**Background**

A company that flies supplies to mountain huts and building sites needs a heavy-lift hexacopter delivery drone. Helicopters cost too much for single loads. Two people bring the aircraft by trailer, set it up, load it and fly it.

**Goals**

- Carry 100 kg of cargo, in loads up to 700 × 650 × 350 mm, slung under the aircraft while it stands.
- Hover fully loaded on 34 kW from the packs.
- Land safely with any one motor stopped, or on one pack.
- Go from trailer to flight without tools.
- Let the crew cut drive power from outside the rotors, and lock it off for loading.

**Constraints**

- 50 aircraft a year.
- Works cost of the bare aircraft: at most €35,000.
- Bare mass 75 kg, without packs.
- Power comes from the fleet's two packs: 86 V nominal, 101 V full, 22.5 kg and 300 × 240 mm in plan each. Either pack can supply the hover current.
- It flies from a pad 5 m square. Packed, it is at most 2.0 m wide and 1.3 m high.
- It survives a 3 g landing at full mass, and a 150 N sideways push at any rotor by someone walking into it.
- It works in rain and dust, with parts that a field crew can change.

The maker is a small aircraft workshop with printing, welding, bonding, turning, sheet cutting, woodworking and milling. Its suppliers offer castings, forgings, mouldings, composites, extrusions, springs, heat treatment, coatings, motors and electronics.

## Design

**What the load does to an arm**

Cargo and packs weigh 145 kg. I size for 235 kg at take-off. That leaves 90 kg for the aircraft, in case the 75 kg target is missed. For control I want nearly twice that in peak thrust, 460 kg. Each arm then lifts 460 × 9.81 / 6 = 752 N.

**Surviving a dead motor**

| Choice | Option | Result |
|---|---|---|
| Rotors | Six single, 1.63 m at the pad's limit | One stops and its opposite is throttled; four carry 59 kg each |
| | **Six coaxial pairs, 1.344 m** | With the opposite arm throttled to match, the lift of ten remains, 23.5 kg each |
| Fold | Upward, hinge above | Lift opens the joint; the latch carries about 9 kN |
| | **Downward, hinge below** | Lift closes the joint; the latch carries the arm's weight on the ground |
| Tubes | Carbon, same sizes | About 5 kg lighter, dearer |
| | **Drawn 7075** | Serves the cost aim |

The rotor axes lie 1,400 mm from the centre and from each other, so neighbouring tips clear by 56 mm. Larger rotors would hover on less power, but the outer arms would grow and hang nearer the ground.

Hover takes an estimated 12.3 N m above and 10.9 N m below at 2,070 rpm. The shaft power is 6 × 23.2 × 217 = 30 kW. Each motor gives 14 N m continuously and 24 N m at peak, so it drives its rotor directly and needs no gearbox. Two 6003 bearings, 40 mm between centres, carry each shaft.

The lower blades bend up toward the folds. With its holder straight on the shaft, a lower rotor would pass about 60 mm under them, while at the motor's peak its blades may bend by 36 × 24 / 10.9 = 79 mm. A 35 mm spacer therefore sets each lower rotor about 95 mm under the folds. A push of 150 N at that rotor, 76.5 mm beyond the nearer bearing, loads it with 150 × 116.5 / 40 = 437 N; its static rating is about 3.2 kN.

**Folding where lift holds the joint shut**

The seam is 740 mm out. At the root, the hinge would see nearly twice the moment and the arms could not be braced. The pin lies 28 mm below the arm's axis. Lift gives 752 × 0.65 = 489 N m there. Over about 55 mm up to the pressed faces, that pulls the pin with 8.9 kN, or 57 MPa in double shear on 10 mm.

On the ground, an outer arm of about 9 kg, acting 0.6 m out, would open the joint. A roller behind a hardened keeper, 64 mm above the pin, holds it with 0.8 kN, or 2.5 kN in a 3 g landing. The roller sits just past dead centre and an eccentric axle sets its preload. A sprung catch makes opening a two-step action. A torsion spring holds an unhooked lever open, so it cannot look shut. At 90 degrees the arm's heel meets an acetal buffer.

**Arms, braces and hub**

The inner tube is 55 × 2.5 mm. At the root clamp's mouth it sees 752 × 1.157 = 870 N m, or 168 MPa. At the brace collar's locating hole it sees 126 MPa, about 380 MPa with the hole's stress concentration. The alloy yields near 480 MPa. The hole lies on the tension side, so its fatigue life must still be worked out before release.

Six braces join the inner arms in a ring, so all six share a sideways push. At 150 N an unbraced tube would give 8 mm at the rotor (FL³/3EI); the ring brings that to roughly 5 mm.

The hub is two 4 mm plates, 74 mm apart, with a clamp for each arm between them. Full thrust, less the arm's weight, puts about 10 kN of shear into each plate. Two spring pins take it, at 13 kN each, so the joint does not depend on friction. The four cargo eyes screw into root clamps, so the cargo pulls on the arms and not on the tray.

**Standing over the cargo**

The legs splay by 22 degrees to skids 1,150 mm apart. At 3 g each foot carries 1.73 kN:

- The 35 × 2 mm leg, whose foot stands 186 mm farther out than its cross tube's clamp, sees 199 MPa.
- The 28 × 4 mm skid sees about 360 MPa on the section left beside its tapped hole. The hole's edge, at three times the full tube's 288 MPa, sees about 860 MPa and yields, so the hole must move from the skid's top to its side.

The legs are pinched in their sockets, not bonded, so a crew can change one. The packs lie on a tray above the cargo.

**Materials and processes at 50 a year**

| Pieces | Material | Process and what it asks |
|---|---|---|
| Hub plates, lid ring, tray | 6061 | Laser-cut; flat, with holes finished in jigs |
| Arm, brace and gear tubes | 7075 | Sawn and drilled; no shaped ends |
| Root clamps, brace collars | 6061 | Extruded, then machined; constant section |
| Hinge halves, latch levers, blade holders | 7075 | Milled, hinge spigots turned; cutter radii inside |
| Mount shells | 6061 | Milled; upper and lower are the same piece |
| Motor bases and bells, rotor spacers | 6061 | Turned, then milled |
| Shafts, hinge pins, rollers | Stainless 420 | Turned, hardened, ground |
| Hub covers | ASA | Thermoformed; 3 degrees of draft |
| Well, harness anchors | PA12 | Printed from powder |
| Seals, feet | Foam | Cut from sheet or tube |
| Busbars | Copper | Laser-cut, tapped, tinned |

One mount shell serves both positions, 600 a year, which halves the set-ups. Forming tools for the covers cost far less than injection moulds. Both choices serve the cost aim.

Blades, motor stators and magnets, controllers, bearings, battery switches and avionics are bought. The blades come in matched pairs of carbon laminate.

**Power through a folding arm**

Hover draws 34,000 / 86 = 395 A. Each pack has its own socket, switch and fuse, all rated 600 A, feeding two copper rings of 20 × 6 mm section. Every controller has its own 100 A fuse, supply pair and signal lead, so a fault in one controller or its leads stops one motor.

The six leads of an arm run inside its tubes. Three turns of twist in the inner tube store 95 mm of slack; the fold takes 50 mm. A printed anchor beyond the fold keeps the pull off the controllers. A remote receiver and a latching button under the hub can each open the drive supply.

**Putting it together**

1. Build the motors and close each pair of mount shells loosely, with the leads hanging out.
2. Tie the anchor to the leads, feed them through the outer arm, then clamp the head.
3. Fit the hub's electrics, inner arms, braces and landing gear.
4. Pin on the outer arms, draw the leads into the hub, turn in the slack and fit the lugs.
5. Close the hub and check motor order and the stop circuit. Fit the rotors last, the lower ones on their spacers.

For service, twelve screws free the lid, and six windows in the upper plate reach the electrics.

**Check against the brief**

The bend of the lower blades must be measured before release. The mass waits for the buyer's answer; the model that follows has aluminium tubes, not carbon.

| Target | Verdict |
|---|---|
| 100 kg of cargo | To be tested in flight; the eyes are rated 140 kg each |
| Cargo size | Met: 800 × 760 × 400 mm fits between the legs |
| 34 kW hover | To be tested; 30 kW at the shafts is an estimate |
| One motor stopped | To be tested; the others should lift 245 kg |
| One pack | Met on ratings: 395 A against 600 A |
| Fleet's packs | Met in plan and voltage: 600 × 240 mm together on a 662 × 254 mm tray; 101 V on drive parts for 120 V or more. Open in height: the leaning legs leave about 130 mm above the tray at the packs' outer ends, so the buyer must confirm the packs' height; taller packs need the legs moved |
| No tools to set up | Met: levers and blades move by hand |
| Power cut and lock-off | Met: remote receiver and latching button |
| 5 m pad | Met: 4.14 m across the blades |
| 2.0 × 1.3 m packed | Met: about 1.83 m wide, under 1.15 m high |
| 3 g landing | Open: the skid's hole yields and must move, then to be tested; the tubes' sections hold by calculation, the joints are unproven |
| 150 N sideways | To be tested, with the fold's play |
| Rain and dust | To be tested; sealed controllers, vents, drains and foam seals |
| Field repair | Legs and blades unscrew; not shown for controllers, whose potted-in leads need new lugs in the hub: to be tried with a crew |
| Bare mass 75 kg | Missed: about 89 kg with the harness |
| €35,000 | Not costed; parts and labour must be priced before release |

Weak spots:

- The mass. Carbon tubes would win back only part of the excess. Will the buyer accept 14 kg too much, or pay for carbon tubes and accept about 9 kg?
- The hover power. Ideal power for these six discs is already 24 kW at sea level, so the estimate leaves little for losses, and thin mountain air asks for more. The buyer must name the highest site, and a rotor pair's power must be measured on a stand. Above 34 kW in all, the mass must fall or the rotors grow.
- The lower blades. They pass about 95 mm under the folds and bend upward under load, by an estimated 36 mm in hover. Their bend must be measured on a stand, away from any arm, up to the motor's peak of 24 N m. If it grows in step with torque, it reaches 79 mm and leaves 16 mm; if it grows faster, the blades may strike and the spacers must be longer.
- A dropped arm. It crushes its buffer, which must then be renewed. It can also hit or trap whoever folds it, so each latch lever carries a label: one of the crew holds the motor mount, where the arm weighs 9 × 0.6 / 0.65 = 8.3 kg, before the other opens the latch, and lowers it by hand. A label only warns; a risk assessment must settle whether the fold needs a damper, which isn't in the model yet.

design.py (build123d, millimetres) builds the pieces and their assembly, and ends with product, the parts list, where each made piece names the folder of its shop programs. Its other words: bodies: what moves as one, the first standing still; joins: how the copies of a body hold; joints: a tree, each at 0 in the pose drawn; stops: copies that meet at the end of a range; springs: their two ends; cables: drawn only; order: each copy with the way it comes from, and how far; show: about six seconds of the product at work; carries: the load of its use; yearly: how many are made in a year; spec: the ratings, loads, sizes and flows of such a product; drives: what moves each axis; tools: tool points with their payload; balances: it walks, flies, swims or balances. Part 1 of 4:

FILE: design.py
"""Heavy-lift coaxial hexacopter for 100 kg of cargo: six folding arms, twelve direct-drive rotors with folding blades."""

import math
from functools import cache

from build123d import *


def sin(degrees):
    return math.sin(math.radians(degrees))


def cos(degrees):
    return math.cos(math.radians(degrees))


def tan(degrees):
    return math.tan(math.radians(degrees))


# ---------------------------------------------------------------- sizes
# Threads and fits
PITCH = {3: 0.5, 4: 0.7, 5: 0.8, 6: 1.0, 8: 1.25}
CLEAR = {3: 3.4, 4: 4.5, 5: 5.5, 6: 6.6, 8: 9.0}
CORE = {3: 2.5, 4: 3.3, 5: 4.2, 6: 5.0, 8: 6.8}
COUNTERBORE = {5: 10, 6: 11}
COUNTERSINK = 2.24  # head of an ISO 10642 screw, in diameters
GLUE_GAP = 0.2  # on the diameter of a bonded socket
PRESS = 0.02
SLIDE = 0.1  # on the diameter of a clamp's bore, before it is pinched
BEARING_FIT, BEARING_BOND = 0.01, 0.02  # k5 on the shaft; H7 in the base, with retaining compound
LOCATOR_HOLE = 5.2  # in a tube, for the tip of an M5 locating screw
RUN = 0.03
SLIT = 1.5
LEAD_IN = 0.5

# Airframe; heights are counted from the arm plane
ROTOR_R = 1400
ARM_ANGLES = range(0, 360, 60)
SKID_DROP = 982
SLEEVE_D = 64
ARM_Z = SKID_DROP + SLEEVE_D / 2
ARM_D = 55
ARM_R = ARM_D / 2
INNER_WALL, OUTER_WALL = 2.5, 2

# Hub
HUB_X, HUB_Y, HUB_SLANT = 260, 244, 249  # from the centre to the side, end and slanted faces
HUB_CORNER = 10
DECK = 37  # inner faces of the two plates
PLATE_T = 4
PLATE_Z = DECK + PLATE_T
PLATE_INSET = 6
SHELL_WALL, LID_WALL = 2.2, 2.5  # both drawn from 3 mm sheet
COVER_DRAFT = 3
SHELL_TOP = 33
SHELL_H = SHELL_TOP + PLATE_Z + SHELL_WALL
SHELL_EDGE = 5.5
SHELL_FLANGE, SHELL_TAB, SHELL_FILLET = 12, 24, 8.5
ARM_NOTCH = 57
LID_RIM, LID_H, LID_SKIRT, LID_SHOULDER, LID_GROW = 28, 29.5, 5, 40, 7
LID_TOP = LID_RIM + LID_H
RING_D, RING_T = 265, 4
RING_SCREWS = [(x, y) for x in (-90, 90) for y in (-55, 0, 55)] + [(x, y) for y in (-97, 97) for x in (-50, 0, 50)]
WELL_D, WELL_WALL = 100, 2
WELL_HOLE = WELL_D + 2 * WELL_WALL + 1
WELL_TOP = LID_TOP - LID_WALL
WELL_FLANGE, WELL_FLANGE_T, WELL_BOSS_D = (198, 212), 4, 15
GASKET_W, GASKET_T, GASKET_SEAT, GASKET_HOLE = 9, 3, 2, 3.6  # squeezed by a third, and tight on the ring's screws
PILLAR_D, PILLAR_THREAD = 12, 14
PILLARS = [(i * x, j * y) for x, y in ((66, 218), (240, 62)) for i in (-1, 1) for j in (-1, 1)]
WINDOW_X, WINDOW = 167.5, (95, 86)  # service window of the upper plate, one in each bay
KEY_HOLE = 7  # lets a key through the upper plate
SEAL_W, SEAL_LOW, SEAL_T, SEAL_GRIP = 76, -35, 3, 2  # closes the shell's notch round an arm
BUNG_T, BUNG_GRIP, BUNG_SLIT = 12, 1, 0.6  # closes an arm's root round its leads

# Root clamp
ROOT_R, ROOT_L, ROOT_WALL = 203, 80, 4
ROOT_Y, ROOT_POST, ROOT_RIB, ROOT_FILLET, ROOT_WAIST = 34, 14, 18, 2, (16, 36, 6)
ROOT_SCREWS = [(x, y) for x in (-27, 27) for y in (-ROOT_Y, ROOT_Y)]
ROOT_DOWELS, DOWEL_D, DOWEL_L = [(0, -ROOT_Y), (0, ROOT_Y)], 6, 12  # spring pins take the arm's moment into each plate: 10 kN at full thrust
DOWEL_WALL, DOWEL_GRIP, DOWEL_DEPTH = 1.2, 0.06, 13  # driven in once the plate is screwed down; they give to holes that lie 0.1 apart
ROOT_LOCATOR_HOLE = 6.2
ROOT_THREAD = 14
ROOT_EYE_X = -20
EYE_ARMS = (60, 120, 240, 300)
ARM_START = ROOT_R - ROOT_L / 2

# Electrics, each in a bay between two arms: x along the bay, y across it
POWER_BAYS, STOP_BAY, PILOT_BAY, BOARD_BAY, CONVERTER_BAY, ALTIMETER_BAY = (90, 270), 30, 150, 210, 330, 90
BUS_W, BUS_T = 20, 6
PLUS_R, PLUS_POST, MINUS_R, MINUS_POST = 71, 25, 105, 16
PLUS_Z, MINUS_Z = PLUS_POST + BUS_T - DECK, MINUS_POST + BUS_T - DECK
BUSBARS = ((PLUS_R, PLUS_Z), (MINUS_R, MINUS_Z))
POST_ANGLES = (30, 150, 210, 330)
POST_AF, POST_THREAD = 14, 7.5
LUG_W, LUG_T, LUG_L, LUG_BARREL = 10, 1.5, 24, (12, 7)  # 10 mm2, M5; the barrel's length and diameter
BRANCH_Y, BRANCH_SPAN, BRANCH_TAB, BRANCH_BODY, RETURN_Y = 8, 58, (12, 1), (30, 13, 10), 22  # a fuse for each controller; these lie along the arms
BRANCH_X = math.sqrt(PLUS_R**2 - BRANCH_Y**2)
BRANCH_STARTS = [(BRANCH_X, y) for y in (BRANCH_Y, -BRANCH_Y)]
PLUS_LUGS = [(BRANCH_X + BRANCH_SPAN, y) for y in (BRANCH_Y, -BRANCH_Y)]
MINUS_LUGS = [(math.sqrt(MINUS_R**2 - RETURN_Y**2), y) for y in (RETURN_Y, -RETURN_Y)]
FUSE_SPAN, FUSE_TAB, FUSE_BODY = 64, (20, 3), (36, 26, 20)
FUSE_NUT, FUSE_NUT_FLANGE = (13, 8), (17.9, 1.2)  # DIN 6923 M8, under the plus busbar: across flats and height; the flange's diameter and edge
SWITCH_SIZE, SWITCH_STUD, SWITCH_SCREW = (70, 40, 25), 24, 12
SWITCH_X = PLUS_R + FUSE_SPAN + SWITCH_STUD
TAIL_AT, TAIL_END, TAIL_FILLET = (193, -32), 203, 6  # the minus busbar runs out to each socket
INLET_AT, INLET_SIZE, INLET_NOSE, INLET_SCREW = (218, TAIL_AT[1] / 2), (26, 80, 36), (24, 55, 7), 34
INLET_PIN, INLET_WELL, INLET_BLADES = 14, (20, 28), (3, 8)  # the thickness of the plus and the minus blade
CONVERTER_AT, CONVERTER_SIZE, CONVERTER_SCREW = [(165, -15), (165, 15)], (64, 27, 28), 18
RECEIVER_X, RECEIVER_SIZE, RECEIVER_SCREW = 132, (20, 60, 25), 20
AERIALS, AERIAL_D, AERIAL_L = ((90, 150, 36), (30, 170, 38), (30, 170, -38)), 10, 85  # bay, x, y: two for the radio, one for the stop receiver
TERMINAL_D, TERMINAL_T, TERMINAL_BARREL, TERMINAL_L = 10, 0.8, (9, 3.9), 14  # DIN 46234, 5 - 2.5
SPRING_WASHER = {5: (11, 1.2), 8: (18, 2)}  # conical, captive under the head of each screw that carries current
PLUS_TAPS, MINUS_TAPS = ([(math.sqrt(r**2 - y**2), side * y) for side in (-1, 1)] for r, y in ((PLUS_R, 15), (MINUS_R, 18)))  # each converter has its own two
TAP_FUSE_D, TAP_FUSE_SPAN, TAP_FUSE_TURN = 9, (9, 40), 14  # the holder's body reaches across the minus busbar
SWITCH_TAP = (172, TAIL_AT[1])  # each switch's own lead to its socket's minus
SIGNAL_SOCKET = (7, 5, 5)  # for a keyed, latching plug
SWITCH_SOCKETS = {"minus": (-6, -12), "pack": (6, -12), "enable": (-6, 12), "data": (6, 12)}
RECEIVER_SOCKETS = {"button 1": (0, 4), "button 2": (0, -4), "switch 1": (0, 14), "switch 2": (0, -14), "aerial": (0, -24)}
CONVERTER_SOCKETS = {"autopilot": (0, 0), "plus": (20, -4), "minus": (20, 4)}
PILOT_SOCKETS = {"12 V": (12, 12), "board": (-24, 12), "throttle 1": (-12, 4), "throttle 2": (-12, -4), "altimeter": (-24, 4), "antenna 1": (-24, -12), "antenna 2": (0, 12),
                 "pack 1": (12, -12), "pack 2": (0, -12)}
BOARD_X, BOARD_SIZE, BOARD_CORNER, BOARD_POST, BOARD_HOLE = 158, (70, 80, 1.6), 4, 10, 3.2
BOARD_SCREWS = [(x, y) for x in (-30, 30) for y in (-35, 35)]
MOTOR_PLUGS = [(x, 11 * (row - 2.5)) for row in range(6) for x in (-19.5, -10.5)]  # one for each controller: the six upper ones, then the six lower ones
FEED_PLUGS, THROTTLE_PLUGS, PILOT_PLUG, RADIO_PLUG = [(24, 27), (24, 18)], [(-29.5, -16.5), (-29.5, 16.5)], (24.5, -25), (22, -14)
PILOT_X, PILOT_SIZE, PILOT_SCREW, PILOT_DECK = 158, (64, 42, 24), 22, (70, 76, 2)
DAMPER_D, DAMPER_WAIST, DAMPER_H = 10, 7, 15  # 0.3 N/mm each puts the deck at 16 Hz, half the rotors' speed in hover
DAMPERS = [(x, y) for x in (-27, 27) for y in (-30, 30)]
STOP_X, STOP_HOLE, STOP_TRAVEL, STOP_SEAT_D, STOP_PANEL = 160, 16.2, 4, 28, 3  # the button takes a panel of 3.5 at most
GUARD_D, GUARD_WALL, GUARD_H, GUARD_GAP = 44, 2, 29, 26  # keeps straps off the button; finger and thumb reach its head through two gaps
ALTIMETER_AT, ALTIMETER_SIZE, ALTIMETER_SCREW = (400, 33), (36, 22, 16), 13  # behind the hub, where its beam passes tray and cargo
BRACKET_FROM, BRACKET_SCREWS, BRACKET_T, BRACKET_SPACER, ALTIMETER_LEAD_X = 178, (186, 222), 6, (10, 2.5), 166  # the spacers clear the side shell's flange
BRACKET_Z = -PLATE_Z - BRACKET_SPACER[1]
ANTENNA_R, ANTENNA_SIZE, ANTENNA_ANGLES = 174, (44, 44, 12), (0, 180)
RADIO_SIZE, RADIO_ANGLE = (44, 52, 12), 60
GROMMET_R, GROMMET_HOLE = 140, 12

# Brace ring
NODE_R = 535
BRACE_ANGLE = 120  # from the arm's outward direction
BRACE_D, BRACE_WALL = 28, 2
COLLAR_FROM, COLLAR_TO, COLLAR_D = -110, 12, 63  # from the node
WING_T, WING_SLIT_Z, WING_FILLET, WING_CORNER = 14, 1.5, 2, 5
WING_BOLT, WING_TIP, WING_HALF = 58, 69, 15  # along and across the brace
WING_HEEL, WING_FOOT = (COLLAR_FROM + 12, 52), COLLAR_D / 2 + WING_FILLET
COLLAR_PINCH = [(-88, 38), (-62, 38)]
FORK_D, FORK_NOSE, FORK_NOSE_D, FORK_SLOT, FORK_SOCKET, FORK_END = 34, -12, 16, 12, 15, 51  # from its bolt
FORK_CONE, FORK_SEAT, FORK_GAP = 9, 13.5, WING_T + 0.2
BRACE_START = WING_BOLT + FORK_SOCKET
BRACE_L = NODE_R - 2 * BRACE_START

# Fold: x from the seam
SEAM_R = 740
FOLD_PIN = (10, -28)
FOLD_RANGE = 90
FOLD_BORE, FOLD_LIP, SPIGOT_BORE, SPIGOT_ROOT = 35, 1.5, 39, 10
FIXED_HEAD, FIXED_SPIGOT, MOVING_HEAD, MOVING_SPIGOT = 22, 92, 26, 72
FIXED_SCREWS, MOVING_SCREW = (-102, -88, -66), 75
KNUCKLE_R, KNUCKLE_HALF, KNUCKLE_FILLET = 10, 19, 6.5
LUG_HALF, LUG_R, LUG_HEEL = 8, 9.5, 10  # the moving half's lug
CHIN_HALF, CHIN_T, CHIN_LOW, CHIN_ROOT = 10, 13, FOLD_PIN[1] + FOLD_PIN[0] - MOVING_HEAD, -31
# The folded arm's heel lies on an acetal buffer. A dropped arm (51 J) crushes it by 3 at 22 kN, where the bushes bear 30 and the lug 56; it is then renewed
BUFFER_D, BUFFER_T, BUFFER_STEM, BUFFER_ROOM = 12, 7, (4, 4), 17
BUFFER_Z = CHIN_LOW + BUFFER_D / 2
FORK_HALF = 9.1
RELIEF_X, RELIEF_Z, RELIEF_CORNER = 23, -17.5, 4.5
PIN_D, PIN_HEAD_D, PIN_HEAD, PIN_TAIL, PIN_GROOVE = 10, 14, 3, 3.5, 9.6
BUSH_D, BUSH_L, BUSH_FLANGE, BUSH_WALL = 12, 7, 18, 1
CLIP_T, CLIP_SLOT = 1, 1.1
ANCHOR_D, ANCHOR_WAIST, ANCHOR_BORE, ANCHOR_FLANGE = SPIGOT_BORE - 0.4, 24, 20, 5  # holds the harness in the moving half
ANCHOR_FROM, ANCHOR_CONE, ANCHOR_TO = MOVING_HEAD + SPIGOT_ROOT / 2 + 0.5, 4, MOVING_SCREW + 3  # from the step in the bore to beyond the screw
ANCHOR_NOTCH, ANCHOR_NOTCH_FLOOR = 6.4, 15  # takes the screw's tip
TIE_W, TIE_T, TIE_HEAD, TIE_XS = 4.8, 1.3, (7, 4.5), (46, 58)
INNER_L = SEAM_R - FIXED_HEAD - ARM_START

# Latch: x from the seam
RIB_HALF, RIB_FILLET = 5, 3.2
LATCH_PIN, LATCH_PIN_D, POST_R, POST_NAPE = (15, 36), 6, 6, 30
LATCH_RANGE = 60
KEEPER, KEEPER_R = (-6, LATCH_PIN[1]), 3  # a hardened pin that the roller runs over
KEEPER_PROUD, KEEPER_TOP, KEEPER_CORNER, KEEPER_RAMP = 0.5, 40.5, 2.5, 5.5  # the nose that backs it
OPENER_WIRE, OPENER_D, OPENER_W, OPENER_LEG, OPENER_SLOT, OPENER_FLOOR = 0.9, 7.7, 4.4, 12, 5, 30.5  # a torsion spring holds an unlatched lever 45 degrees open
ROLLER_D, ROLLER_PIN_D, OVER_CENTRE = 10, 6, 6
ROLLER = (KEEPER[0] - (KEEPER_R + ROLLER_D / 2) * cos(OVER_CENTRE), KEEPER[1] - (KEEPER_R + ROLLER_D / 2) * sin(OVER_CENTRE))
ECCENTRIC, AXLE_D, AXLE_TAIL_D, AXLE_PLAY = 0.3, 7, 4, 0.1  # turning the roller's axle sets the latch, 0.3 each way
AXLE_HEAD_D, AXLE_HEAD, AXLE_FLATS, AXLE_THREAD = 10, 2.5, 8, 8.5
AXLE = (ROLLER[0], ROLLER[1] + ECCENTRIC)
LEVER_FROM, LEVER_TO, LEVER_HALF, LEVER_SLOT = -98, 25, 10, RIB_HALF + 0.3
LEVER_LOW, LEVER_RIB, LEVER_PLATE, LEVER_TOP, LEVER_FILLET = 29.5, 39.5, 42.5, 46, 3.2
CHEEK_FROM, CHEEK_TO, RIB_FROM, EAR_HALF, EAR_LOW = -20, 21.5, -86, 4, 36
TRIGGER_WINDOW, WINDOW_CORNER = (-74.5, -38), 2.2
CATCH_PIN, CATCH_PIN_D, CATCH_RANGE = (-68.5, 40.5), 3, 16
CATCH_HEEL, CATCH_TAIL, CATCH_TIP, CATCH_THROAT, CATCH_PLAY, CATCH_FILLET = 9.5, 18, 34, 2.1, 0.4, 1.6  # from its pin
TRIGGER_TOP, TRIGGER_PAD = 51, 12  # stands above the lever, so that a finger can press it home
LABEL_X, LABEL_SIZE = -9, (50, 18, 0.3)  # on top of the lever, clear of the trigger's window
SPRING_X, SPRING_D, SPRING_WIRE, SPRING_FREE, SPRING_COILS = -82.5, 5, 0.5, 16, 7
SPRING_SEAT, SPRING_POCKET = 32, 1.5
SPRING_L = LEVER_PLATE + SPRING_POCKET - SPRING_SEAT
STUD_X, STUD_NECK_D, STUD_NECK, STUD_HEAD_D, STUD_HEAD, STUD_TOP_D = -64, 7, 5, 11, 4, 5
STUD_THREAD, STUD_RELIEF, STUD_SLOT = 8, (3.8, 1.5), (1.5, 1.5)

# Motor mount: x from the rotor axis
MOUNT_FROM, MOUNT_HALF, BAND_H = -204, 48, 20
CLAMP_TO, CLAMP_H, CLAMP_EDGE = -164, 46, 12
HOUSING_TO, HOUSING_HALF, HOUSING_H, HOUSING_CORNER = -56, 44, 41, 9
FIN_GROOVE, FIN_PITCH, FIN_DEPTH, FIN_COUNT, FIN_FROM = 8.5, 11, 4, 5, -150
NOSE_TO, NOSE_HALF, NOSE_FILLET = 62, 22, 10
MOUNT_WALL, PAD_T, SADDLE_L, SOCKET_TO, CAVITY_CORNER = 3, 5, 16, -138, 8.5
MOUNT_GAP, GAP_TO, MOUNT_GASKET_T = 0.35, -90, 1  # a foam gasket fills the gap between the halves, squeezed by 30%
DRAINS, DRAIN_D, DRAIN_CAP = [(-177, 0), (-112, -34)], 4, (7, 1)  # in the floor of both rooms; the upper shell's are plugged
MOUNT_SCREWS = [(-196, 36), (-146, 36), (-78, 36)]
MOUNT_SCREW_Z, MOUNT_THREAD, MOUNT_BOSS = 16, 16, 15
LOCATOR_X, LOCATOR_L = MOUNT_SCREWS[0][0], 20
LOCATOR_SEAT = ARM_R - OUTER_WALL + LOCATOR_L  # its tip ends flush with the tube's bore, clear of the leads
PHASE_SLOT_AT, PHASE_SLOT, PHASE_PITCH, PHASE_GRIP = -51, (9, 28), 9, 0.6
PHASE_PLUG_H, PHASE_PIN = 13, (6, 9)  # the motor's plug seals the slot, and stands in the controller's ledge below it
ESC_X, ESC_SIZE, ESC_SCREW, ESC_ROOF = -97, (66, 54, 30), 22, 34
ESC_LEDGE, ESC_LAMP, ESC_LAMP_SOCKET = (-45, 16), (20, 9), (6, 6)  # the ledge's end and half width; y and z of the lamp's socket, and its size
ESC_POLE, ESC_SIGNAL_Z, ESC_GLAND = (8, 12), 20, 4  # y and z at which a supply lead leaves the potting, the signal lead's z, and the length of their glands
BREATHER_AT, BREATHER_HOLE, BREATHER_HEAD = (-100, 28), 8, (13, 3)  # x and z, in each side of a controller's housing
LAMP_SIZE, LAMP_NECK, LAMP_FLANGE = (20, 44, 36), (20, 14), (4, 20, 22)
OUTER_L = ROTOR_R + SOCKET_TO - SEAM_R - MOVING_HEAD

# Motor: heights from the arm plane
BELL_D, BELL_RIM, BELL_ROOF, BELL_EDGE, BELL_CROWN, BELL_TOP, BELL_HUB_D = 140, 44, 78, 81, 85, 88, 48
VENT_FROM, VENT_TO, VENTS, SPOKE_W, VENT_CORNER = 30, 62, 6, 12, 5.5
STATOR_D, STATOR_BORE, STATOR_FROM, STATOR_TO, STATOR_SLOTS, COIL_END = 124, 84, 48, 72, 36, 4
MAGNET_RING_D, MAGNET_T, MAGNETS, AIR_GAP = 136, 2.5, 42, 0.6
BASE_D, BASE_ARCH, BASE_RING, BASE_STEP_D, BASE_TUBE_D, BASE_RIM_D = 92, 33, 37, 88, 43, 78
BASE_RIB, BASE_CORNER, FOOT_PCD, FOOT_THREAD, SPIGOT_D, SPIGOT_L = 14, 6.5, 70, 14, 40, 3
BEARING_BORE, BEARING_D, BEARING_W, BEARING_RACE, BEARING_STEP = 17, 35, 10, 22.8, 31  # 6003
BEARING_ZS = (22, STATOR_TO - BEARING_W)
SHAFT_END, SHAFT_SEAT_D, SHAFT_HEAD_D, SHAFT_HEAD, SHAFT_BORE, SHAFT_GROOVE, SHIM_T = 17.5, 22, 26, 3, 11, 16.2, 1
SHAFT_WEB = 3  # closes the bore against rain
FLANGE_T, SPACER_BORE = 3, 17.2  # the shaft's flange is screwed between bell and blade holder
HOLDER_Z = BELL_TOP + FLANGE_T
FEET = [(FOOT_PCD / 2 * cos(a), FOOT_PCD / 2 * sin(a)) for a in range(45, 360, 90)]

# Rotor
PIVOT_R = 62
HOLDER_W, HOLDER_L, HOLDER_T, HOLDER_CORNER, TOP_PLATE_T = 44, 162, 10, 8, 6
HOLDER_SCREWS = [(x, y) for x in (-13, 13) for y in (-13, 13)]
ROTOR_DROP, DROP_FLATS = 35, 37  # a spacer sets each lower rotor farther below the folds, toward which its blades bend
HOLDER_WINDOW, HOLDER_WINDOW_Y, HOLDER_WINDOW_CORNER, HOLDER_BORE = (34, 20), 29.5, 5.5, 20
PLATE_BORE, PLATE_HOLE, PLATE_HOLES = 12, 6, [(x, y) for x in (-14, 14) for y in (-73, 73)]
PIVOT_BOSS_D, PIVOT_BOSS, PIVOT_PILOT = 18, 6, 5  # each blade screw's shoulder stands in a reamed bore
HUB_W, HUB_T, HUB_NECK, HUB_EDGE, WASHER_D, WASHER_T = 36, 11, 23, 1.5, 32, 1  # the blade's root and its washers
DISC_D, DISC_BORE, DISC_T, DISC_FREE, DISC_FITTED = 20, 10.2, 0.8, 1.35, 1  # DIN 2093 B 20 presses with 660 N: 1.3 N m of friction
BLADE_BUSH_L, BLADE_BUSH_GAP = 10, 0.05
BLEND_TO, BLEND_SECTION, BLEND_AT, BLEND_PITCH = 56, (26, 3.2), (2, 4.3), 9  # the root fades into the aerofoil
BLOCK_L, BLOCK_H, BLOCK_CORNER = 2 * PIVOT_R - HUB_W - 0.4, DISC_FITTED + HUB_T + 2 * WASHER_T, 3
JAW = DISC_FITTED + WASHER_T + HUB_T / 2  # from the holder's face to the middle of the root
BLADE_Z = HOLDER_Z + HOLDER_T + JAW
BLADE_RANGE, CAMBER, TRAILING_EDGE = 180, 0.035, 0.9
BLADE_ROWS = [  # from the pivot: distance, leading edge, trailing edge, thickness, pitch, rise (the shank leaves the root at the angle of flight
    (15, 16.5, -16.5, 8.5, 0, 0), (26, 17, -17.5, 8.5, 1, 0.3), (50, 23, -31, 8, 9, 1.8), (80, 30, -46, 7, 15, 3), (120, 34, -50, 5.8, 16, 3.5),
    (200, 36, -43, 5.4, 14, 2.5), (300, 34, -34, 4.8, 11.5, 1), (400, 31, -25, 4.2, 10, -0.5), (500, 27, -17, 3.6, 9, -1.5),
    (560, 22, -12, 3, 8.5, -2), (592, 14, -9, 2.4, 8, -2.2), (610, 1, -8, 1.6, 8, -2.3)]
LEFT_ARMS = (120, 180, 240)  # their upper rotors turn anticlockwise

# Landing gear; lengths along a leg are counted from the lower plate
SKID_X, LEG_Y, LEG_LEAN = 575, 110, 22
LEG_D, LEG_WALL, SKID_D, SKID_WALL = 35, 2, 28, 4
LEG_X = SKID_X - (SKID_DROP - PLATE_Z) * tan(LEG_LEAN)
LEG_REACH = (SKID_DROP - PLATE_Z) / cos(LEG_LEAN)
SOCKET_D, SOCKET_DEPTH, SOCKET_BOLT, SOCKET_SLIT = 43, 46, 23, 36
SOCKET_HEAD_D, SOCKET_HEAD, SOCKET_THREAD = 62, 24, 12
SOCKET_SCREWS = [(x, y) for x in (-14, 14) for y in (-18, 18)]
TEE_WEB, TEE_TOE = 18, 17.5  # from the skid's axis; the toe stands 14.5 above the feet
LEG_L = LEG_REACH - TEE_WEB - SOCKET_HEAD
SKID_L, SLEEVE_L, SLEEVE_GRIP, PLUG_HEAD, PLUG_GRIP = 940, 196, 1, 4, 0.8
CROSS_DROP, CROSS_D, CROSS_WALL, CROSS_START = 521, 22, 2.5, 27
CROSS_X = SKID_X - (SKID_DROP - CROSS_DROP) * tan(LEG_LEAN)
TONGUE_W, TONGUE_D, TONGUE_NOSE, TONGUE_END, TONGUE_FILLET = 30, 29, 46, 60, 8.5  # from the leg's axis, along the cross tube
RING_UP, RING_DOWN = 39, 22
TONGUE_PINCH = [(34, 17.5), (20, -17.5)]
SADDLE_T, SADDLE_EYE, SADDLE_TOP, SADDLE_LOW, SADDLE_FILLET = 12, 32, 18, -6, 8
SADDLE_X = CROSS_X - TONGUE_END - SADDLE_T / 2
BEARER_W, BEARER_H, BEARER_Y, BEARER_THREAD = 12, 20, 52, 14
STRAP_SLOT, STRAP_XS = (28, 5), (-280, -200, -70, 70, 200, 280)  # for 25 mm lashing straps, three across each pack; two more run lengthwise, between the bearers
TRAY_SIZE, TRAY_CORNER = (662, 254, 3), 4
TRAY_SCREWS = [(x, y) for x in (-SADDLE_X, SADDLE_X) for y in (-BEARER_Y, BEARER_Y)]
TRAY_Z = SADDLE_TOP + BEARER_H + TRAY_SIZE[2] - CROSS_DROP

UP = (Align.CENTER, Align.CENTER, Align.MIN)
DOWN = (Align.CENTER, Align.CENTER, Align.MAX)


# ---------------------------------------------------------------- features
def turned(points, *angles):
    """Points of the plane, repeated at each angle about the origin."""
    return [(x * cos(a) - y * sin(a), x * sin(a) + y * cos(a)) for a in angles for x, y in points]


def shifted(points, x, y=0):
    return [(u + x, v + y) for u, v in points]


def facing(origin, normal):
    """The place of a feature on a face with that outward normal."""
    return Location(Plane(origin, z_dir=normal))


def hole(d, depth):
    Cylinder(d / 2, depth, align=DOWN, mode=Mode.SUBTRACT)


def tapped(m, depth):
    """A blind thread, drilled three pitches deeper."""
    hole(m, depth)
    hole(CORE[m], depth + 3 * PITCH[m])


def countersunk(m, depth):
    hole(CLEAR[m], depth)
    Cone(m / 2, COUNTERSINK * m / 2, (COUNTERSINK - 1) * m / 2, align=DOWN, mode=Mode.SUBTRACT)


def lathe_section(points):
    """Half the section of a round piece about z, from (diameter, height) pairs."""
    with BuildSketch(Plane.XZ) as section:
        Polygon(*[(d / 2, z) for d, z in points], align=None)
    return section.sketch


def along_x(points):
    """A round body about x, from (diameter, x) pairs."""
    return revolve(lathe_section(points), mode=Mode.PRIVATE).rotate(Axis.Y, 90)


def tube(d, wall, length, holes=()):
    """A tube along z from 0; holes are (distance, outward normal, diameter) in one wall."""
    with BuildPart() as part:
        with BuildSketch():
            Circle(d / 2)
            Circle(d / 2 - wall, mode=Mode.SUBTRACT)
        extrude(amount=length)
        for z, normal, size in holes:
            with Locations(facing(Vector(0, 0, z) + Vector(normal) * d / 2, normal)):
                hole(size, d / 2)
    return part.part


# ---------------------------------------------------------------- hub
def hub_outline(grow, corner=HUB_CORNER, z=0):
    x, y, slant = HUB_X + grow, HUB_Y + grow, HUB_SLANT + grow
    side, end = (slant - x * cos(60)) / sin(60), (slant - y * sin(60)) / cos(60)
    with BuildSketch(Plane.XY.offset(z)) as outline:
        Polygon(*turned([(x, -side), (x, side), (end, y), (-end, y)], 0, 180), align=None)
        fillet(outline.vertices(), corner)
    return outline.sketch


CLAMP_HOLES = turned(shifted(ROOT_SCREWS, ROOT_R), *ARM_ANGLES)
LEG_HOLES = [p for x in (-LEG_X, LEG_X) for y in (-LEG_Y, LEG_Y) for p in shifted(SOCKET_SCREWS, x, y)]
POST_HOLES = turned([(PLUS_R, 0), (MINUS_R, 0)], *POST_ANGLES)
BRANCH_POST_HOLES = turned(PLUS_LUGS, *ARM_ANGLES)
DOWEL_HOLES = turned(shifted(ROOT_DOWELS, ROOT_R), *ARM_ANGLES)
SWITCH_SCREWS = [(0, -SWITCH_SCREW), (0, SWITCH_SCREW)]
INLET_SCREWS = [(0, -INLET_SCREW), (0, INLET_SCREW)]
CONVERTER_SCREWS = [(-CONVERTER_SCREW, 0), (CONVERTER_SCREW, 0)]
RECEIVER_SCREWS = [(0, -RECEIVER_SCREW), (0, RECEIVER_SCREW)]
ALTIMETER_SCREWS = [(-ALTIMETER_SCREW, 0), (ALTIMETER_SCREW, 0)]
UNIT_HOLES = (turned(shifted(SWITCH_SCREWS, SWITCH_X) + shifted(INLET_SCREWS, *INLET_AT), *POWER_BAYS) + turned(shifted(RECEIVER_SCREWS, RECEIVER_X), STOP_BAY)
              + turned([p for place in CONVERTER_AT for p in shifted(CONVERTER_SCREWS, *place)], CONVERTER_BAY))
ALTIMETER_HOLES = shifted(ALTIMETER_SCREWS, ALTIMETER_AT[0])
BRACKET_HOLES = turned([(x, ALTIMETER_AT[1]) for x in BRACKET_SCREWS], ALTIMETER_BAY)
ALTIMETER_LEAD_AT, = turned([(ALTIMETER_LEAD_X, ALTIMETER_AT[1])], ALTIMETER_BAY)
AERIAL_HOLES = [p for angle, x, y in AERIALS for p in turned([(x, y)], angle)]
DAMPER_HOLES = turned(shifted(DAMPERS, PILOT_X), PILOT_BAY)
BOARD_HOLES = turned(shifted(BOARD_SCREWS, BOARD_X), BOARD_BAY)
STOP_AT, = turned([(STOP_X, 0)], STOP_BAY)
EYE_HOLES = turned([(ROOT_R + ROOT_EYE_X, 0)], *EYE_ARMS)
GROMMET_HOLES = turned([(GROMMET_R, 0)], *ANTENNA_ANGLES, RADIO_ANGLE)


def make_lower_plate():
    with BuildPart() as plate:
        with BuildSketch():
            add(hub_outline(-PLATE_INSET))
            Circle(WELL_HOLE / 2, mode=Mode.SUBTRACT)
            with Locations(*[Rot(0, 0, bay) * Pos(*INLET_AT) for bay in POWER_BAYS]):
                RectangleRounded(INLET_NOSE[0] + 0.6, INLET_NOSE[1] + 0.6, 3, mode=Mode.SUBTRACT)
            for d, points in ((CLEAR[6], CLAMP_HOLES + LEG_HOLES), (CLEAR[5], PILLARS + POST_HOLES + BRANCH_POST_HOLES), (CLEAR[4], UNIT_HOLES + BRACKET_HOLES),
                              (CLEAR[8], EYE_HOLES), (DOWEL_D, DOWEL_HOLES), (6, AERIAL_HOLES), (4, DAMPER_HOLES), (3, BOARD_HOLES),
                              (STOP_HOLE, [STOP_AT]), (GROMMET_HOLE, [ALTIMETER_LEAD_AT])):
                with Locations(*points):
                    Circle(d / 2, mode=Mode.SUBTRACT)
        extrude(amount=PLATE_T)
        with Locations((*STOP_AT, PLATE_T)):
            hole(STOP_SEAT_D, PLATE_T - STOP_PANEL)
    return plate.part


def make_upper_plate():
    with BuildPart() as plate:
        with BuildSketch():
            add(hub_outline(-PLATE_INSET))
            with PolarLocations(WINDOW_X, len(ARM_ANGLES), 30):
                RectangleRounded(*WINDOW, HUB_CORNER, mode=Mode.SUBTRACT)
            Circle(WELL_HOLE / 2, mode=Mode.SUBTRACT)
            for d, points in ((CLEAR[6], CLAMP_HOLES), (CLEAR[5], PILLARS), (4, RING_SCREWS), (GROMMET_HOLE, GROMMET_HOLES),
                              (DOWEL_D, DOWEL_HOLES), (KEY_HOLE, turned(BRANCH_STARTS + PLUS_LUGS + MINUS_LUGS, *ARM_ANGLES) + turned(PLUS_TAPS + MINUS_TAPS, CONVERTER_BAY)),
                              (CLEAR[8], FUSE_TERMINALS)):
                with Locations(*points):
                    Circle(d / 2, mode=Mode.SUBTRACT)
        extrude(amount=PLATE_T)
    return plate.part


def make_pillar():
    with BuildPart() as pillar:
        Cylinder(PILLAR_D / 2, 2 * DECK)
        chamfer(pillar.edges().filter_by(GeomType.CIRCLE), LEAD_IN)
        with Locations(facing((0, 0, DECK), (0, 0, 1)), facing((0, 0, -DECK), (0, 0, -1))):
            tapped(5, PILLAR_THREAD)
    return pillar.part


def root_section(bore):
    with BuildSketch(Plane.YZ) as section:
        Circle(ARM_R + ROOT_WALL)
        with Locations((-ROOT_Y, 0), (ROOT_Y, 0)):
            Rectangle(ROOT_POST, 2 * DECK)
        Rectangle(ROOT_RIB, DECK, align=(Align.CENTER, Align.MAX))
        fillet([v for v in section.vertices() if abs(v.Y) < DECK - 1], ROOT_FILLET)
        with Locations((-ROOT_Y - ROOT_POST / 2, 0), (ROOT_Y + ROOT_POST / 2, 0)):
            RectangleRounded(*ROOT_WAIST, mode=Mode.SUBTRACT)
        Circle(bore / 2, mode=Mode.SUBTRACT)
    return section.sketch


def make_root_clamp():
    """Clamped between the two plates. It has no slit, so its height and its holes stay as machined; the tube is bonded in."""
    with BuildPart() as clamp:
        extrude(root_section(ARM_D + GLUE_GAP), ROOT_L / 2, both=True)
        with Locations(*[facing((x, y, side * DECK), (0, 0, side)) for x, y in ROOT_SCREWS for side in (1, -1)]):
            tapped(6, ROOT_THREAD)
        with Locations(*[facing((x, y, side * DECK), (0, 0, side)) for x, y in ROOT_DOWELS for side in (1, -1)]):
            hole(DOWEL_D, DOWEL_DEPTH)
        hole(6, DECK)  # locating screw
        with Locations((ROOT_EYE_X, 0, 0)):
            hole(8, DECK)  # cargo eye
    return clamp.part


def tub(wall, height=SHELL_H):
    """The side shell's drawn shape, less a wall."""
    with BuildPart() as body:
        loft([hub_outline(z * tan(COVER_DRAFT) - wall, HUB_CORNER - wall, z) for z in (wall, height)])
        fillet(body.edges().group_by(Axis.Z)[0], SHELL_EDGE - wall)
    return body.part


def shell_opening():
    with BuildSketch() as opening:
        add(hub_outline(-SHELL_FLANGE))
        with Locations(*[Location((x, y), 90 * round(math.degrees(math.atan2(y, x)) / 90)) * Pos(SHELL_TAB, 0) for x, y in PILLARS]):
            SlotCenterToCenter(2 * SHELL_TAB, SHELL_TAB, mode=Mode.SUBTRACT)
        offset(amount=-SHELL_FILLET, mode=Mode.REPLACE)
        offset(amount=SHELL_FILLET, mode=Mode.REPLACE)
    return opening.sketch


def make_side_shell():
    with BuildPart() as shell:
        add(tub(0))
        add(tub(SHELL_WALL, SHELL_H + 1), mode=Mode.SUBTRACT)
        extrude(shell_opening(), 2 * SHELL_WALL, mode=Mode.SUBTRACT)
        with Locations(*[(x, y, SHELL_WALL) for x, y in PILLARS]):
            hole(CLEAR[5], SHELL_WALL)
        with BuildSketch(*[Plane.YZ.rotated((0, 0, a)) for a in ARM_ANGLES]):
            with Locations((0, SHELL_H - SHELL_TOP + ARM_NOTCH / 2)):
                SlotCenterToCenter(ARM_NOTCH, ARM_NOTCH, rotation=90)
        extrude(amount=2 * HUB_X, mode=Mode.SUBTRACT)
    return shell.part


def dome(wall, skirt=0):
    """The lid's drawn shape, less a wall: a skirt, and a shoulder that rounds into the flat top."""
    wide, high = LID_SHOULDER - wall, LID_H - LID_SKIRT - wall
    shoulder = [hub_outline(LID_GROW - LID_SHOULDER + wide * cos(a), HUB_CORNER - wall, LID_SKIRT + high * sin(a)) for a in range(0, 91, 10)]
    foot = hub_outline(LID_GROW - wall + (LID_SKIRT + skirt) * tan(COVER_DRAFT), HUB_CORNER - wall, -skirt)
    with BuildPart() as body:
        loft(shoulder)
        loft([foot, shoulder[0]])
    return body.part


def make_lid():
    with BuildPart() as lid:
        add(dome(0))
        add(dome(LID_WALL, 1), mode=Mode.SUBTRACT)
        with Locations((0, 0, LID_H)):
            hole(WELL_HOLE, LID_H)
            with Locations(*RING_SCREWS):
                hole(CLEAR[5], LID_H)
    return lid.part


def make_lid_ring():
    with BuildPart() as ring:
        Cylinder(RING_D / 2, RING_T, align=UP)
        with Locations((0, 0, RING_T)):
            hole(WELL_D, RING_T)
            with Locations(*RING_SCREWS):
                countersunk(4, RING_T)
    return ring.part


def seal_band(width):
    """The octagon through the ring's screws."""
    with BuildSketch() as line:
        Polygon(*sorted(RING_SCREWS, key=lambda point: math.atan2(point[1], point[0])), align=None)
    with BuildSketch() as band:
        offset(line.sketch, width / 2)
        offset(line.sketch, -width / 2, mode=Mode.SUBTRACT)
    return band.sketch


def make_well():
    """Lines the opening right through the hub, so that rain drains, and carries the lid. Origin on its top face."""
    with BuildPart() as well:
        with BuildSketch():
            RectangleRounded(*WELL_FLANGE, 3 * HUB_CORNER)
        extrude(amount=-WELL_FLANGE_T)
        Cylinder(WELL_D / 2 + WELL_WALL, WELL_TOP + PLATE_Z, align=DOWN)
        hole(WELL_D, WELL_TOP + PLATE_Z)
        with Locations(*RING_SCREWS):
            Cylinder(WELL_BOSS_D / 2, WELL_TOP - PLATE_Z, align=DOWN)
            hole(CLEAR[4] + 0.3, WELL_TOP - PLATE_Z)
        extrude(seal_band(GASKET_W + 2), GASKET_SEAT, dir=(0, 0, -1), mode=Mode.SUBTRACT)
    return well.part


def make_lid_gasket():
    with BuildPart() as gasket:
        extrude(seal_band(GASKET_W), GASKET_T, dir=(0, 0, 1))
        with Locations(*[(x, y, GASKET_T) for x, y in RING_SCREWS]):
            hole(GASKET_HOLE, GASKET_T)
    return gasket.part


def make_arm_seal():
    """Lies against the inside of the side shell; x across the arm, y up."""
    with BuildPart() as seal:
        with BuildSketch():
            with Locations((0, SEAL_LOW)):
                RectangleRounded(SEAL_W, SHELL_TOP - SEAL_LOW, 3, align=(Align.CENTER, Align.MIN))
            Circle((ARM_D - SEAL_GRIP) / 2, mode=Mode.SUBTRACT)
        extrude(amount=SEAL_T)
    return seal.part


def make_harness_bung():
    """Grips each lead, which is laid in through a slit before the bung goes into the tube; x across the arm, y up."""
    with BuildPart() as bung:
        with BuildSketch():
            Circle((ARM_D - 2 * INNER_WALL + BUNG_GRIP) / 2)
            for (y, z), d in BUNG_HOLES:
                with Locations(Location((y, z), math.degrees(math.atan2(z, y)))):
                    Circle(d / 2, mode=Mode.SUBTRACT)
                    Rectangle(ARM_R, BUNG_SLIT, align=(Align.MIN, Align.CENTER), mode=Mode.SUBTRACT)
        extrude(amount=BUNG_T)
    return bung.part


FUSE_TERMINALS = turned([(PLUS_R, 0)], *POWER_BAYS)
PLUS_TERMINALS = [(5, p) for p in turned(BRANCH_STARTS, *ARM_ANGLES) + turned(PLUS_TAPS, CONVERTER_BAY)]  # thread, place
MINUS_TERMINALS = [(5, p) for p in turned(MINUS_LUGS, *ARM_ANGLES) + turned(MINUS_TAPS, CONVERTER_BAY) + turned([SWITCH_TAP], *POWER_BAYS)]


def busbar(radius, terminals, bolt_holes, tails=()):
    with BuildPart() as bar:
        with BuildSketch() as flat:
            Circle(radius + BUS_W / 2)
            for angle in tails:
                with Locations(Rot(0, 0, angle) * Pos(0, TAIL_AT[1])):
                    Rectangle(TAIL_END, BUS_W, align=(Align.MIN, Align.CENTER))
            if tails:
                fillet([v for v in flat.vertices() if abs(v.Y) > 1], TAIL_FILLET)
            Circle(radius - BUS_W / 2, mode=Mode.SUBTRACT)
            for d, point in terminals + [(CLEAR[5], p) for p in turned([(radius, 0)], *POST_ANGLES)] + [(CLEAR[8], p) for p in bolt_holes]:
                with Locations(point):
                    Circle(d / 2, mode=Mode.SUBTRACT)
        extrude(amount=BUS_T)
    return bar.part


def make_plus_busbar():
    return busbar(PLUS_R, PLUS_TERMINALS, FUSE_TERMINALS)


def make_minus_busbar():
    return busbar(MINUS_R, MINUS_TERMINALS, turned([TAIL_AT], *POWER_BAYS), POWER_BAYS)


def make_bus_board():
    with BuildPart() as board:
        with BuildSketch():
            RectangleRounded(*BOARD_SIZE[:2], BOARD_CORNER)
            with Locations(*BOARD_SCREWS):
                Circle(BOARD_HOLE / 2, mode=Mode.SUBTRACT)
        extrude(amount=BOARD_SIZE[2])
    return board.part


def make_autopilot_deck():
    with BuildPart() as deck:
        with BuildSketch():
            RectangleRounded(*PILOT_DECK[:2], DAMPER_D / 2)
            RectangleRounded(PILOT_SCREW, PILOT_SIZE[1] - 12, 4, mode=Mode.SUBTRACT)
            with Locations(*DAMPERS, (-PILOT_SCREW, 0), (PILOT_SCREW, 0)):
                Circle(CLEAR[4] / 2, mode=Mode.SUBTRACT)
        extrude(amount=PILOT_DECK[2])
    return deck.part


def make_altimeter_bracket():
    """x from the hub's centre."""
    with BuildPart() as bracket:
        with BuildSketch():
            span(BRACKET_FROM, ALTIMETER_AT[0] + ALTIMETER_SIZE[0] / 2 + 3, ALTIMETER_SIZE[1] / 2, 4)
        extrude(amount=-BRACKET_T)
        with Locations(*[(x, 0) for x in BRACKET_SCREWS]):
            hole(4, BRACKET_T)
        with Locations(*ALTIMETER_HOLES):
            hole(CLEAR[4], BRACKET_T)
    return bracket.part


# ---------------------------------------------------------------- arms and braces
TOP, BOTTOM = (-1, 0, 0), (1, 0, 0)  # of a tube that is laid along an arm
INNER_HOLES = ([(ROOT_L / 2, BOTTOM, ROOT_LOCATOR_HOLE), (NODE_R - ARM_START, BOTTOM, LOCATOR_HOLE), (SEAM_R - ARM_START + STUD_X, TOP, CLEAR[5])]
               + [(SEAM_R - ARM_START + x, BOTTOM, CLEAR[6]) for x in FIXED_SCREWS])
OUTER_HOLES = [(MOVING_SCREW - MOVING_HEAD, BOTTOM, CLEAR[6])] + [(OUTER_L - SOCKET_TO + LOCATOR_X, side, LOCATOR_HOLE) for side in (TOP, BOTTOM)]


def make_inner_tube():
    return tube(ARM_D, INNER_WALL, INNER_L, INNER_HOLES)


def make_outer_tube():
    return tube(ARM_D, OUTER_WALL, OUTER_L, OUTER_HOLES)


def make_brace_tube():
    return tube(BRACE_D, BRACE_WALL, BRACE_L)


WING_HOLES = turned([(WING_BOLT, 0)], BRACE_ANGLE, -BRACE_ANGLE)
WING_TIPS = turned([(WING_TIP, -WING_HALF), (WING_TIP, WING_HALF)], BRACE_ANGLE)


def collar_section(bore):
    with BuildSketch(Plane.YZ) as section:
        Circle(COLLAR_D / 2)
        Rectangle(2 * math.ceil(WING_TIPS[0][1]), WING_T)
        fillet([v for v in section.vertices() if abs(v.X) < COLLAR_D / 2], WING_FILLET)
        Circle(bore / 2, mode=Mode.SUBTRACT)
    return section.sketch

def collar_plan():
    half = [(COLLAR_TO, WING_FOOT), (COLLAR_TO - 14, WING_FOOT), *WING_TIPS, WING_HEEL, (COLLAR_FROM, WING_FOOT)]
    with BuildSketch() as plan:
        Polygon(*half, *[(x, -y) for x, y in reversed(half)], align=None)
        fillet([v for v in plan.vertices() if COLLAR_FROM < v.X < COLLAR_TO], WING_CORNER)
    return plan.sketch


def make_brace_collar():
    """Origin where the two braces' axes meet the arm's."""
    with BuildPart() as collar:
        extrude(collar_section(ARM_D + SLIDE).moved(Pos(COLLAR_FROM, 0, 0)), COLLAR_TO - COLLAR_FROM)
        extrude(collar_plan(), COLLAR_D, both=True, mode=Mode.INTERSECT)
        with Locations((0, COLLAR_D, WING_SLIT_Z)):
            Box(-2 * COLLAR_FROM, 2 * COLLAR_D, SLIT, mode=Mode.SUBTRACT)
        with Locations((0, 0, WING_T / 2)):
            with Locations(*WING_HOLES):
                hole(CLEAR[6], WING_T)
            with Locations(*COLLAR_PINCH):
                hole(CLEAR[5], WING_T / 2 - WING_SLIT_Z)
                hole(5, WING_T)
        hole(5, COLLAR_D)  # locating screw
    return collar.part


FORK_OUTSIDE = [(FORK_NOSE_D, FORK_NOSE), (FORK_D, FORK_NOSE + FORK_CONE), (FORK_D, FORK_END - 1), (FORK_D - 2, FORK_END)]
FORK_INSIDE = [(BRACE_D + GLUE_GAP + 2 * LEAD_IN, FORK_END), (BRACE_D + GLUE_GAP, FORK_END - LEAD_IN), (BRACE_D + GLUE_GAP, FORK_SOCKET)]


def make_brace_end():
    """Along z from its bolt, whose head lies toward -x."""
    with BuildPart() as end:
        revolve(lathe_section([(0, FORK_NOSE), *FORK_OUTSIDE, *FORK_INSIDE, (0, FORK_SOCKET)]))
        with Locations((0, 0, FORK_SLOT)):
            Box(FORK_GAP, FORK_D, FORK_D, align=DOWN, mode=Mode.SUBTRACT)
        with Locations(facing(Vector(TOP) * FORK_D / 2, TOP)):
            hole(COUNTERBORE[6], FORK_D / 2 - FORK_SEAT)
            hole(CLEAR[6], FORK_D / 2)
            hole(6, FORK_D)
    return end.part


# ---------------------------------------------------------------- fold and latch
def hinge_section(low_half, top, rib_fillet=RIB_FILLET, chin=False):
    """Across a hinge half's head: the tube's round, a rib for the latch and a block for the knuckle."""
    low = FOLD_PIN[1] - KNUCKLE_R
    with BuildSketch(Plane.YZ) as section:
        Circle(ARM_R)
        Rectangle(2 * RIB_HALF, top, align=(Align.CENTER, Align.MIN))
        Rectangle(2 * low_half, -low, align=(Align.CENTER, Align.MAX))
        if chin:
            Polygon((-CHIN_HALF, CHIN_LOW), (CHIN_HALF, CHIN_LOW), (low_half, low), (-low_half, low), align=None)
        fillet([v for v in section.vertices() if 1 < v.Y < ARM_R], rib_fillet)
        fillet([v for v in section.vertices() if -ARM_R < v.Y < -1], KNUCKLE_FILLET)
    return section.sketch


def spigot(wall, shoulder, length):
    """(diameter, x) of a hinge half's spigot, from its shoulder to its end."""
    d, way = ARM_D - 2 * wall - GLUE_GAP, math.copysign(1, shoulder)
    end = shoulder + way * length
    return [(d, shoulder), (d, end - way), (d - 2, end)]


def spigot_bore(shoulder, length):
    """(diameter, x) of the wider bore inside a spigot, from its end inward."""
    way = math.copysign(1, shoulder)
    end = shoulder + way * length
    return [(SPIGOT_BORE + 2, end), (SPIGOT_BORE, end - way), (SPIGOT_BORE, shoulder + way * SPIGOT_ROOT), (FOLD_BORE, shoulder + way * SPIGOT_ROOT / 2)]


def cable_way(shoulder, length):
    """Right through a hinge half, with a lip at the seam for the harness to slide over."""
    bore = spigot_bore(shoulder, length)
    return along_x([(0, bore[0][1]), *bore, (FOLD_BORE, math.copysign(FOLD_LIP, shoulder)), (FOLD_BORE + 2 * FOLD_LIP, 0), (0, 0)])


def fixed_side():
    """The fixed half from the side: the keeper's nose with the roller's groove above, the knuckle's root and the chin below."""
    floor, back = ROLLER[1] - ROLLER_D / 2, KEEPER[0] - KEEPER_R + KEEPER_PROUD
    with BuildSketch(Plane.XZ) as side:
        Polygon((-FIXED_HEAD, CHIN_ROOT), (-CHIN_T, CHIN_LOW), (0, CHIN_LOW), (0, KEEPER_TOP), (back, KEEPER_TOP), (back, floor), (-FIXED_HEAD, floor), align=None)
        for (x, z), radius in (((back, floor), ROLLER_D / 2), ((back, KEEPER_TOP), KEEPER_CORNER), ((0, KEEPER_TOP), KEEPER_RAMP)):
            fillet(side.vertices().sort_by_distance((x, z, 0))[0], radius)
    return side.sketch


def knuckle():
    with BuildSketch(Plane.XZ) as lug:
        with Locations(FOLD_PIN):
            Circle(KNUCKLE_R)
            Rectangle(FOLD_PIN[0], 2 * KNUCKLE_R, align=(Align.MAX, Align.CENTER))
    return lug.sketch


def buffer_room():
    """Open below, and wide enough for the buffer when it is crushed."""
    with BuildSketch(Plane.YZ) as room:
        with Locations((0, BUFFER_Z - BUFFER_ROOM / 2)):
            SlotCenterToCenter(BUFFER_ROOM, BUFFER_ROOM, rotation=90)
    return room.sketch


def make_fixed_hinge_half():
    with BuildPart() as half:
        extrude(hinge_section(KNUCKLE_HALF, KEEPER_TOP, chin=True), FIXED_HEAD, dir=(-1, 0, 0))
        extrude(fixed_side(), ARM_D, both=True, mode=Mode.INTERSECT)
        extrude(buffer_room(), BUFFER_T, dir=(-1, 0, 0), mode=Mode.SUBTRACT)
        with Locations(facing((-BUFFER_T, 0, BUFFER_Z), (1, 0, 0))):
            hole(BUFFER_STEM[0], BUFFER_STEM[1] + 0.5)
            hole(BUFFER_STEM[0] - 0.2, BUFFER_STEM[1] + 1)
        for way in (1, -1):
            extrude(knuckle().moved(Pos(0, way * FORK_HALF, 0)), KNUCKLE_HALF - FORK_HALF, dir=(0, way, 0))
        with Locations(facing((FOLD_PIN[0], KNUCKLE_HALF, FOLD_PIN[1]), (0, 1, 0))):
            hole(PIN_D, 2 * KNUCKLE_HALF)
        with Locations(facing((KEEPER[0], RIB_HALF, KEEPER[1]), (0, 1, 0))):
            hole(2 * KEEPER_R - PRESS, 2 * RIB_HALF)
        outside = spigot(INNER_WALL, -FIXED_HEAD, FIXED_SPIGOT)
        add(along_x([(0, -FIXED_HEAD), *outside, (0, outside[-1][1])]))
        add(cable_way(-FIXED_HEAD, FIXED_SPIGOT), mode=Mode.SUBTRACT)
        with Locations(*[(x, 0, 0) for x in FIXED_SCREWS]):
            hole(6, ARM_R)
        with Locations((STUD_X, 0, ARM_R)):
            hole(5, ARM_R)
    return half.part


def moving_side():
    """The moving half from the side: the lever's post above, whose back stops the open lever; below, the lug, whose heel stops the folded arm."""
    low = FOLD_PIN[1] - FOLD_PIN[0]
    brow, chin, heel, nape = (0, LATCH_PIN[1]), (0, FOLD_PIN[1] + LUG_R / 4), (FOLD_PIN[0] + LUG_HEEL, low), (MOVING_HEAD, POST_NAPE)
    front, back = tangent_point(brow, LATCH_PIN, POST_R, -1), tangent_point(nape, LATCH_PIN, POST_R, 1)
    nose, toe = tangent_point(chin, FOLD_PIN, LUG_R, 1), tangent_point(heel, FOLD_PIN, LUG_R, -1)
    with BuildSketch(Plane.XZ) as side:
        with BuildLine():
            Polyline(front, brow, chin, nose)
            RadiusArc(nose, toe, -LUG_R)
            Polyline(toe, heel, (MOVING_HEAD, low), nape, back)
            RadiusArc(back, front, -POST_R)
        make_face()
    return side.sketch


def tangent_point(point, centre, radius, way):
    """Where a line from the point touches the circle; way 1 is anticlockwise from the point."""
    x, y = point[0] - centre[0], point[1] - centre[1]
    angle = math.degrees(math.atan2(y, x) + way * math.acos(radius / math.hypot(x, y)))
    return centre[0] + radius * cos(angle), centre[1] + radius * sin(angle)


def lug_reliefs():
    """Room for the fixed half's lugs."""
    with BuildSketch(Plane.XY.offset(RELIEF_Z)) as reliefs:
        with Locations((RELIEF_X, LUG_HALF + ARM_R / 2), (RELIEF_X, -LUG_HALF - ARM_R / 2)):
            RectangleRounded(2 * RELIEF_X, ARM_R, RELIEF_CORNER, align=(Align.MAX, Align.CENTER))
    return reliefs.sketch


def make_moving_hinge_half():
    with BuildPart() as half:
        extrude(hinge_section(LUG_HALF, LATCH_PIN[1] + POST_R), MOVING_HEAD)
        extrude(moving_side(), ARM_D, both=True, mode=Mode.INTERSECT)
        extrude(lug_reliefs(), ARM_R, dir=(0, 0, -1), mode=Mode.SUBTRACT)
        outside = spigot(OUTER_WALL, MOVING_HEAD, MOVING_SPIGOT)
        add(along_x([(0, MOVING_HEAD), *outside, (0, outside[-1][1])]))
        add(cable_way(MOVING_HEAD, MOVING_SPIGOT), mode=Mode.SUBTRACT)
        with Locations((0, 0, OPENER_FLOOR)):  # slot for the lever's spring
            Box(MOVING_HEAD, OPENER_SLOT, LEVER_TOP, align=(Align.MIN, Align.CENTER, Align.MIN), mode=Mode.SUBTRACT)
        with Locations((MOVING_SCREW, 0, 0)):
            hole(6, ARM_R)
        for (x, z), d in ((FOLD_PIN, BUSH_D), (LATCH_PIN, LATCH_PIN_D + RUN)):
            with Locations(facing((x, LUG_HALF, z), (0, 1, 0))):
                hole(d, 2 * LUG_HALF)
    return half.part


STEM_D, STEM_END = BUFFER_STEM[0] + 0.08, -BUFFER_T - BUFFER_STEM[1]
BUFFER_OUTSIDE = [(STEM_D - 2 * LEAD_IN, STEM_END), (STEM_D, STEM_END + LEAD_IN), (STEM_D, -BUFFER_T), (BUFFER_D, -BUFFER_T), (BUFFER_D, 0)]


def make_fold_buffer():
    with BuildPart() as buffer:
        revolve(lathe_section([(0, STEM_END), *BUFFER_OUTSIDE, (0, 0)]))
    return buffer.part


def make_harness_anchor():
    """Along z from the seam. Half of its waist is open, so two ties press the harness into the other half.
    The fold's pull seats its cone on the step in the moving half; the screw in its notch holds it there, and against the harness's twist."""
    nose, notch = ANCHOR_FROM + ANCHOR_CONE, MOVING_SCREW - ANCHOR_NOTCH / 2
    waist = (nose + ANCHOR_FLANGE / 2, notch - ANCHOR_FLANGE)
    with BuildPart() as anchor:
        revolve(lathe_section([(ANCHOR_BORE + 3, ANCHOR_FROM), (FOLD_BORE + 0.4, ANCHOR_FROM), (ANCHOR_D, nose), (ANCHOR_D, waist[0]), (ANCHOR_WAIST, waist[0]), (ANCHOR_WAIST, waist[1]),
                               (ANCHOR_D, waist[1]), (ANCHOR_D, ANCHOR_TO), (ANCHOR_BORE + 3, ANCHOR_TO), (ANCHOR_BORE, ANCHOR_TO - 1.5), (ANCHOR_BORE, ANCHOR_FROM + 1.5)]))
        with Locations((0, 0, waist[0])):
            Box(ANCHOR_D, ANCHOR_D, waist[1] - waist[0], align=(Align.CENTER, Align.MIN, Align.MIN), mode=Mode.SUBTRACT)
        with Locations((ANCHOR_NOTCH_FLOOR, 0, notch)):
            Box(ANCHOR_D, ANCHOR_NOTCH, ANCHOR_TO - notch, align=(Align.MIN, Align.CENTER, Align.MIN), mode=Mode.SUBTRACT)
    return anchor.part


PIN_GRIP = 2 * KNUCKLE_HALF + 0.1
PIN_OUTSIDE = [(PIN_D - RUN - 2 * LEAD_IN, -PIN_GRIP - PIN_TAIL), (PIN_D - RUN, LEAD_IN - PIN_GRIP - PIN_TAIL), (PIN_D - RUN, 0),
               (PIN_HEAD_D, 0), (PIN_HEAD_D, PIN_HEAD - LEAD_IN), (PIN_HEAD_D - 2 * LEAD_IN, PIN_HEAD)]


def make_hinge_pin():
    with BuildPart() as pin:
        revolve(lathe_section([(0, PIN_OUTSIDE[0][1]), *PIN_OUTSIDE, (0, PIN_HEAD)]))
        with BuildSketch(Plane.XY.offset(-PIN_GRIP)):  # groove for a DIN 471 circlip 10 x 1
            Circle(PIN_D)
            Circle(PIN_GROOVE / 2, mode=Mode.SUBTRACT)
        extrude(amount=-CLIP_SLOT, mode=Mode.SUBTRACT)
    return pin.part


LEVER_PINS = ((LATCH_PIN, LATCH_PIN_D), (CATCH_PIN, CATCH_PIN_D))


def lever_side():
    ear = CATCH_PIN[0]
    with BuildSketch(Plane.XZ) as side:
        Polygon((LEVER_FROM, LEVER_TOP), (LEVER_FROM, LEVER_PLATE), (RIB_FROM, LEVER_PLATE), (ear - EAR_HALF, EAR_LOW), (ear + EAR_HALF, EAR_LOW),
                (ear + 2.5 * EAR_HALF, LEVER_RIB), (CHEEK_FROM, LEVER_RIB), (CHEEK_FROM, LEVER_LOW), (CHEEK_TO, LEVER_LOW), (CHEEK_TO, LEVER_PLATE),
                (LEVER_TO, LEVER_PLATE), (LEVER_TO, LEVER_TOP), align=None)
        fillet([v for v in side.vertices() if v.Y == LEVER_LOW], LATCH_PIN[1] - LEVER_LOW)
        fillet([v for v in side.vertices() if v.Y in (LEVER_PLATE, LEVER_RIB, EAR_LOW) and LEVER_FROM < v.X < LEVER_TO], LEVER_FILLET)
    return side.sketch
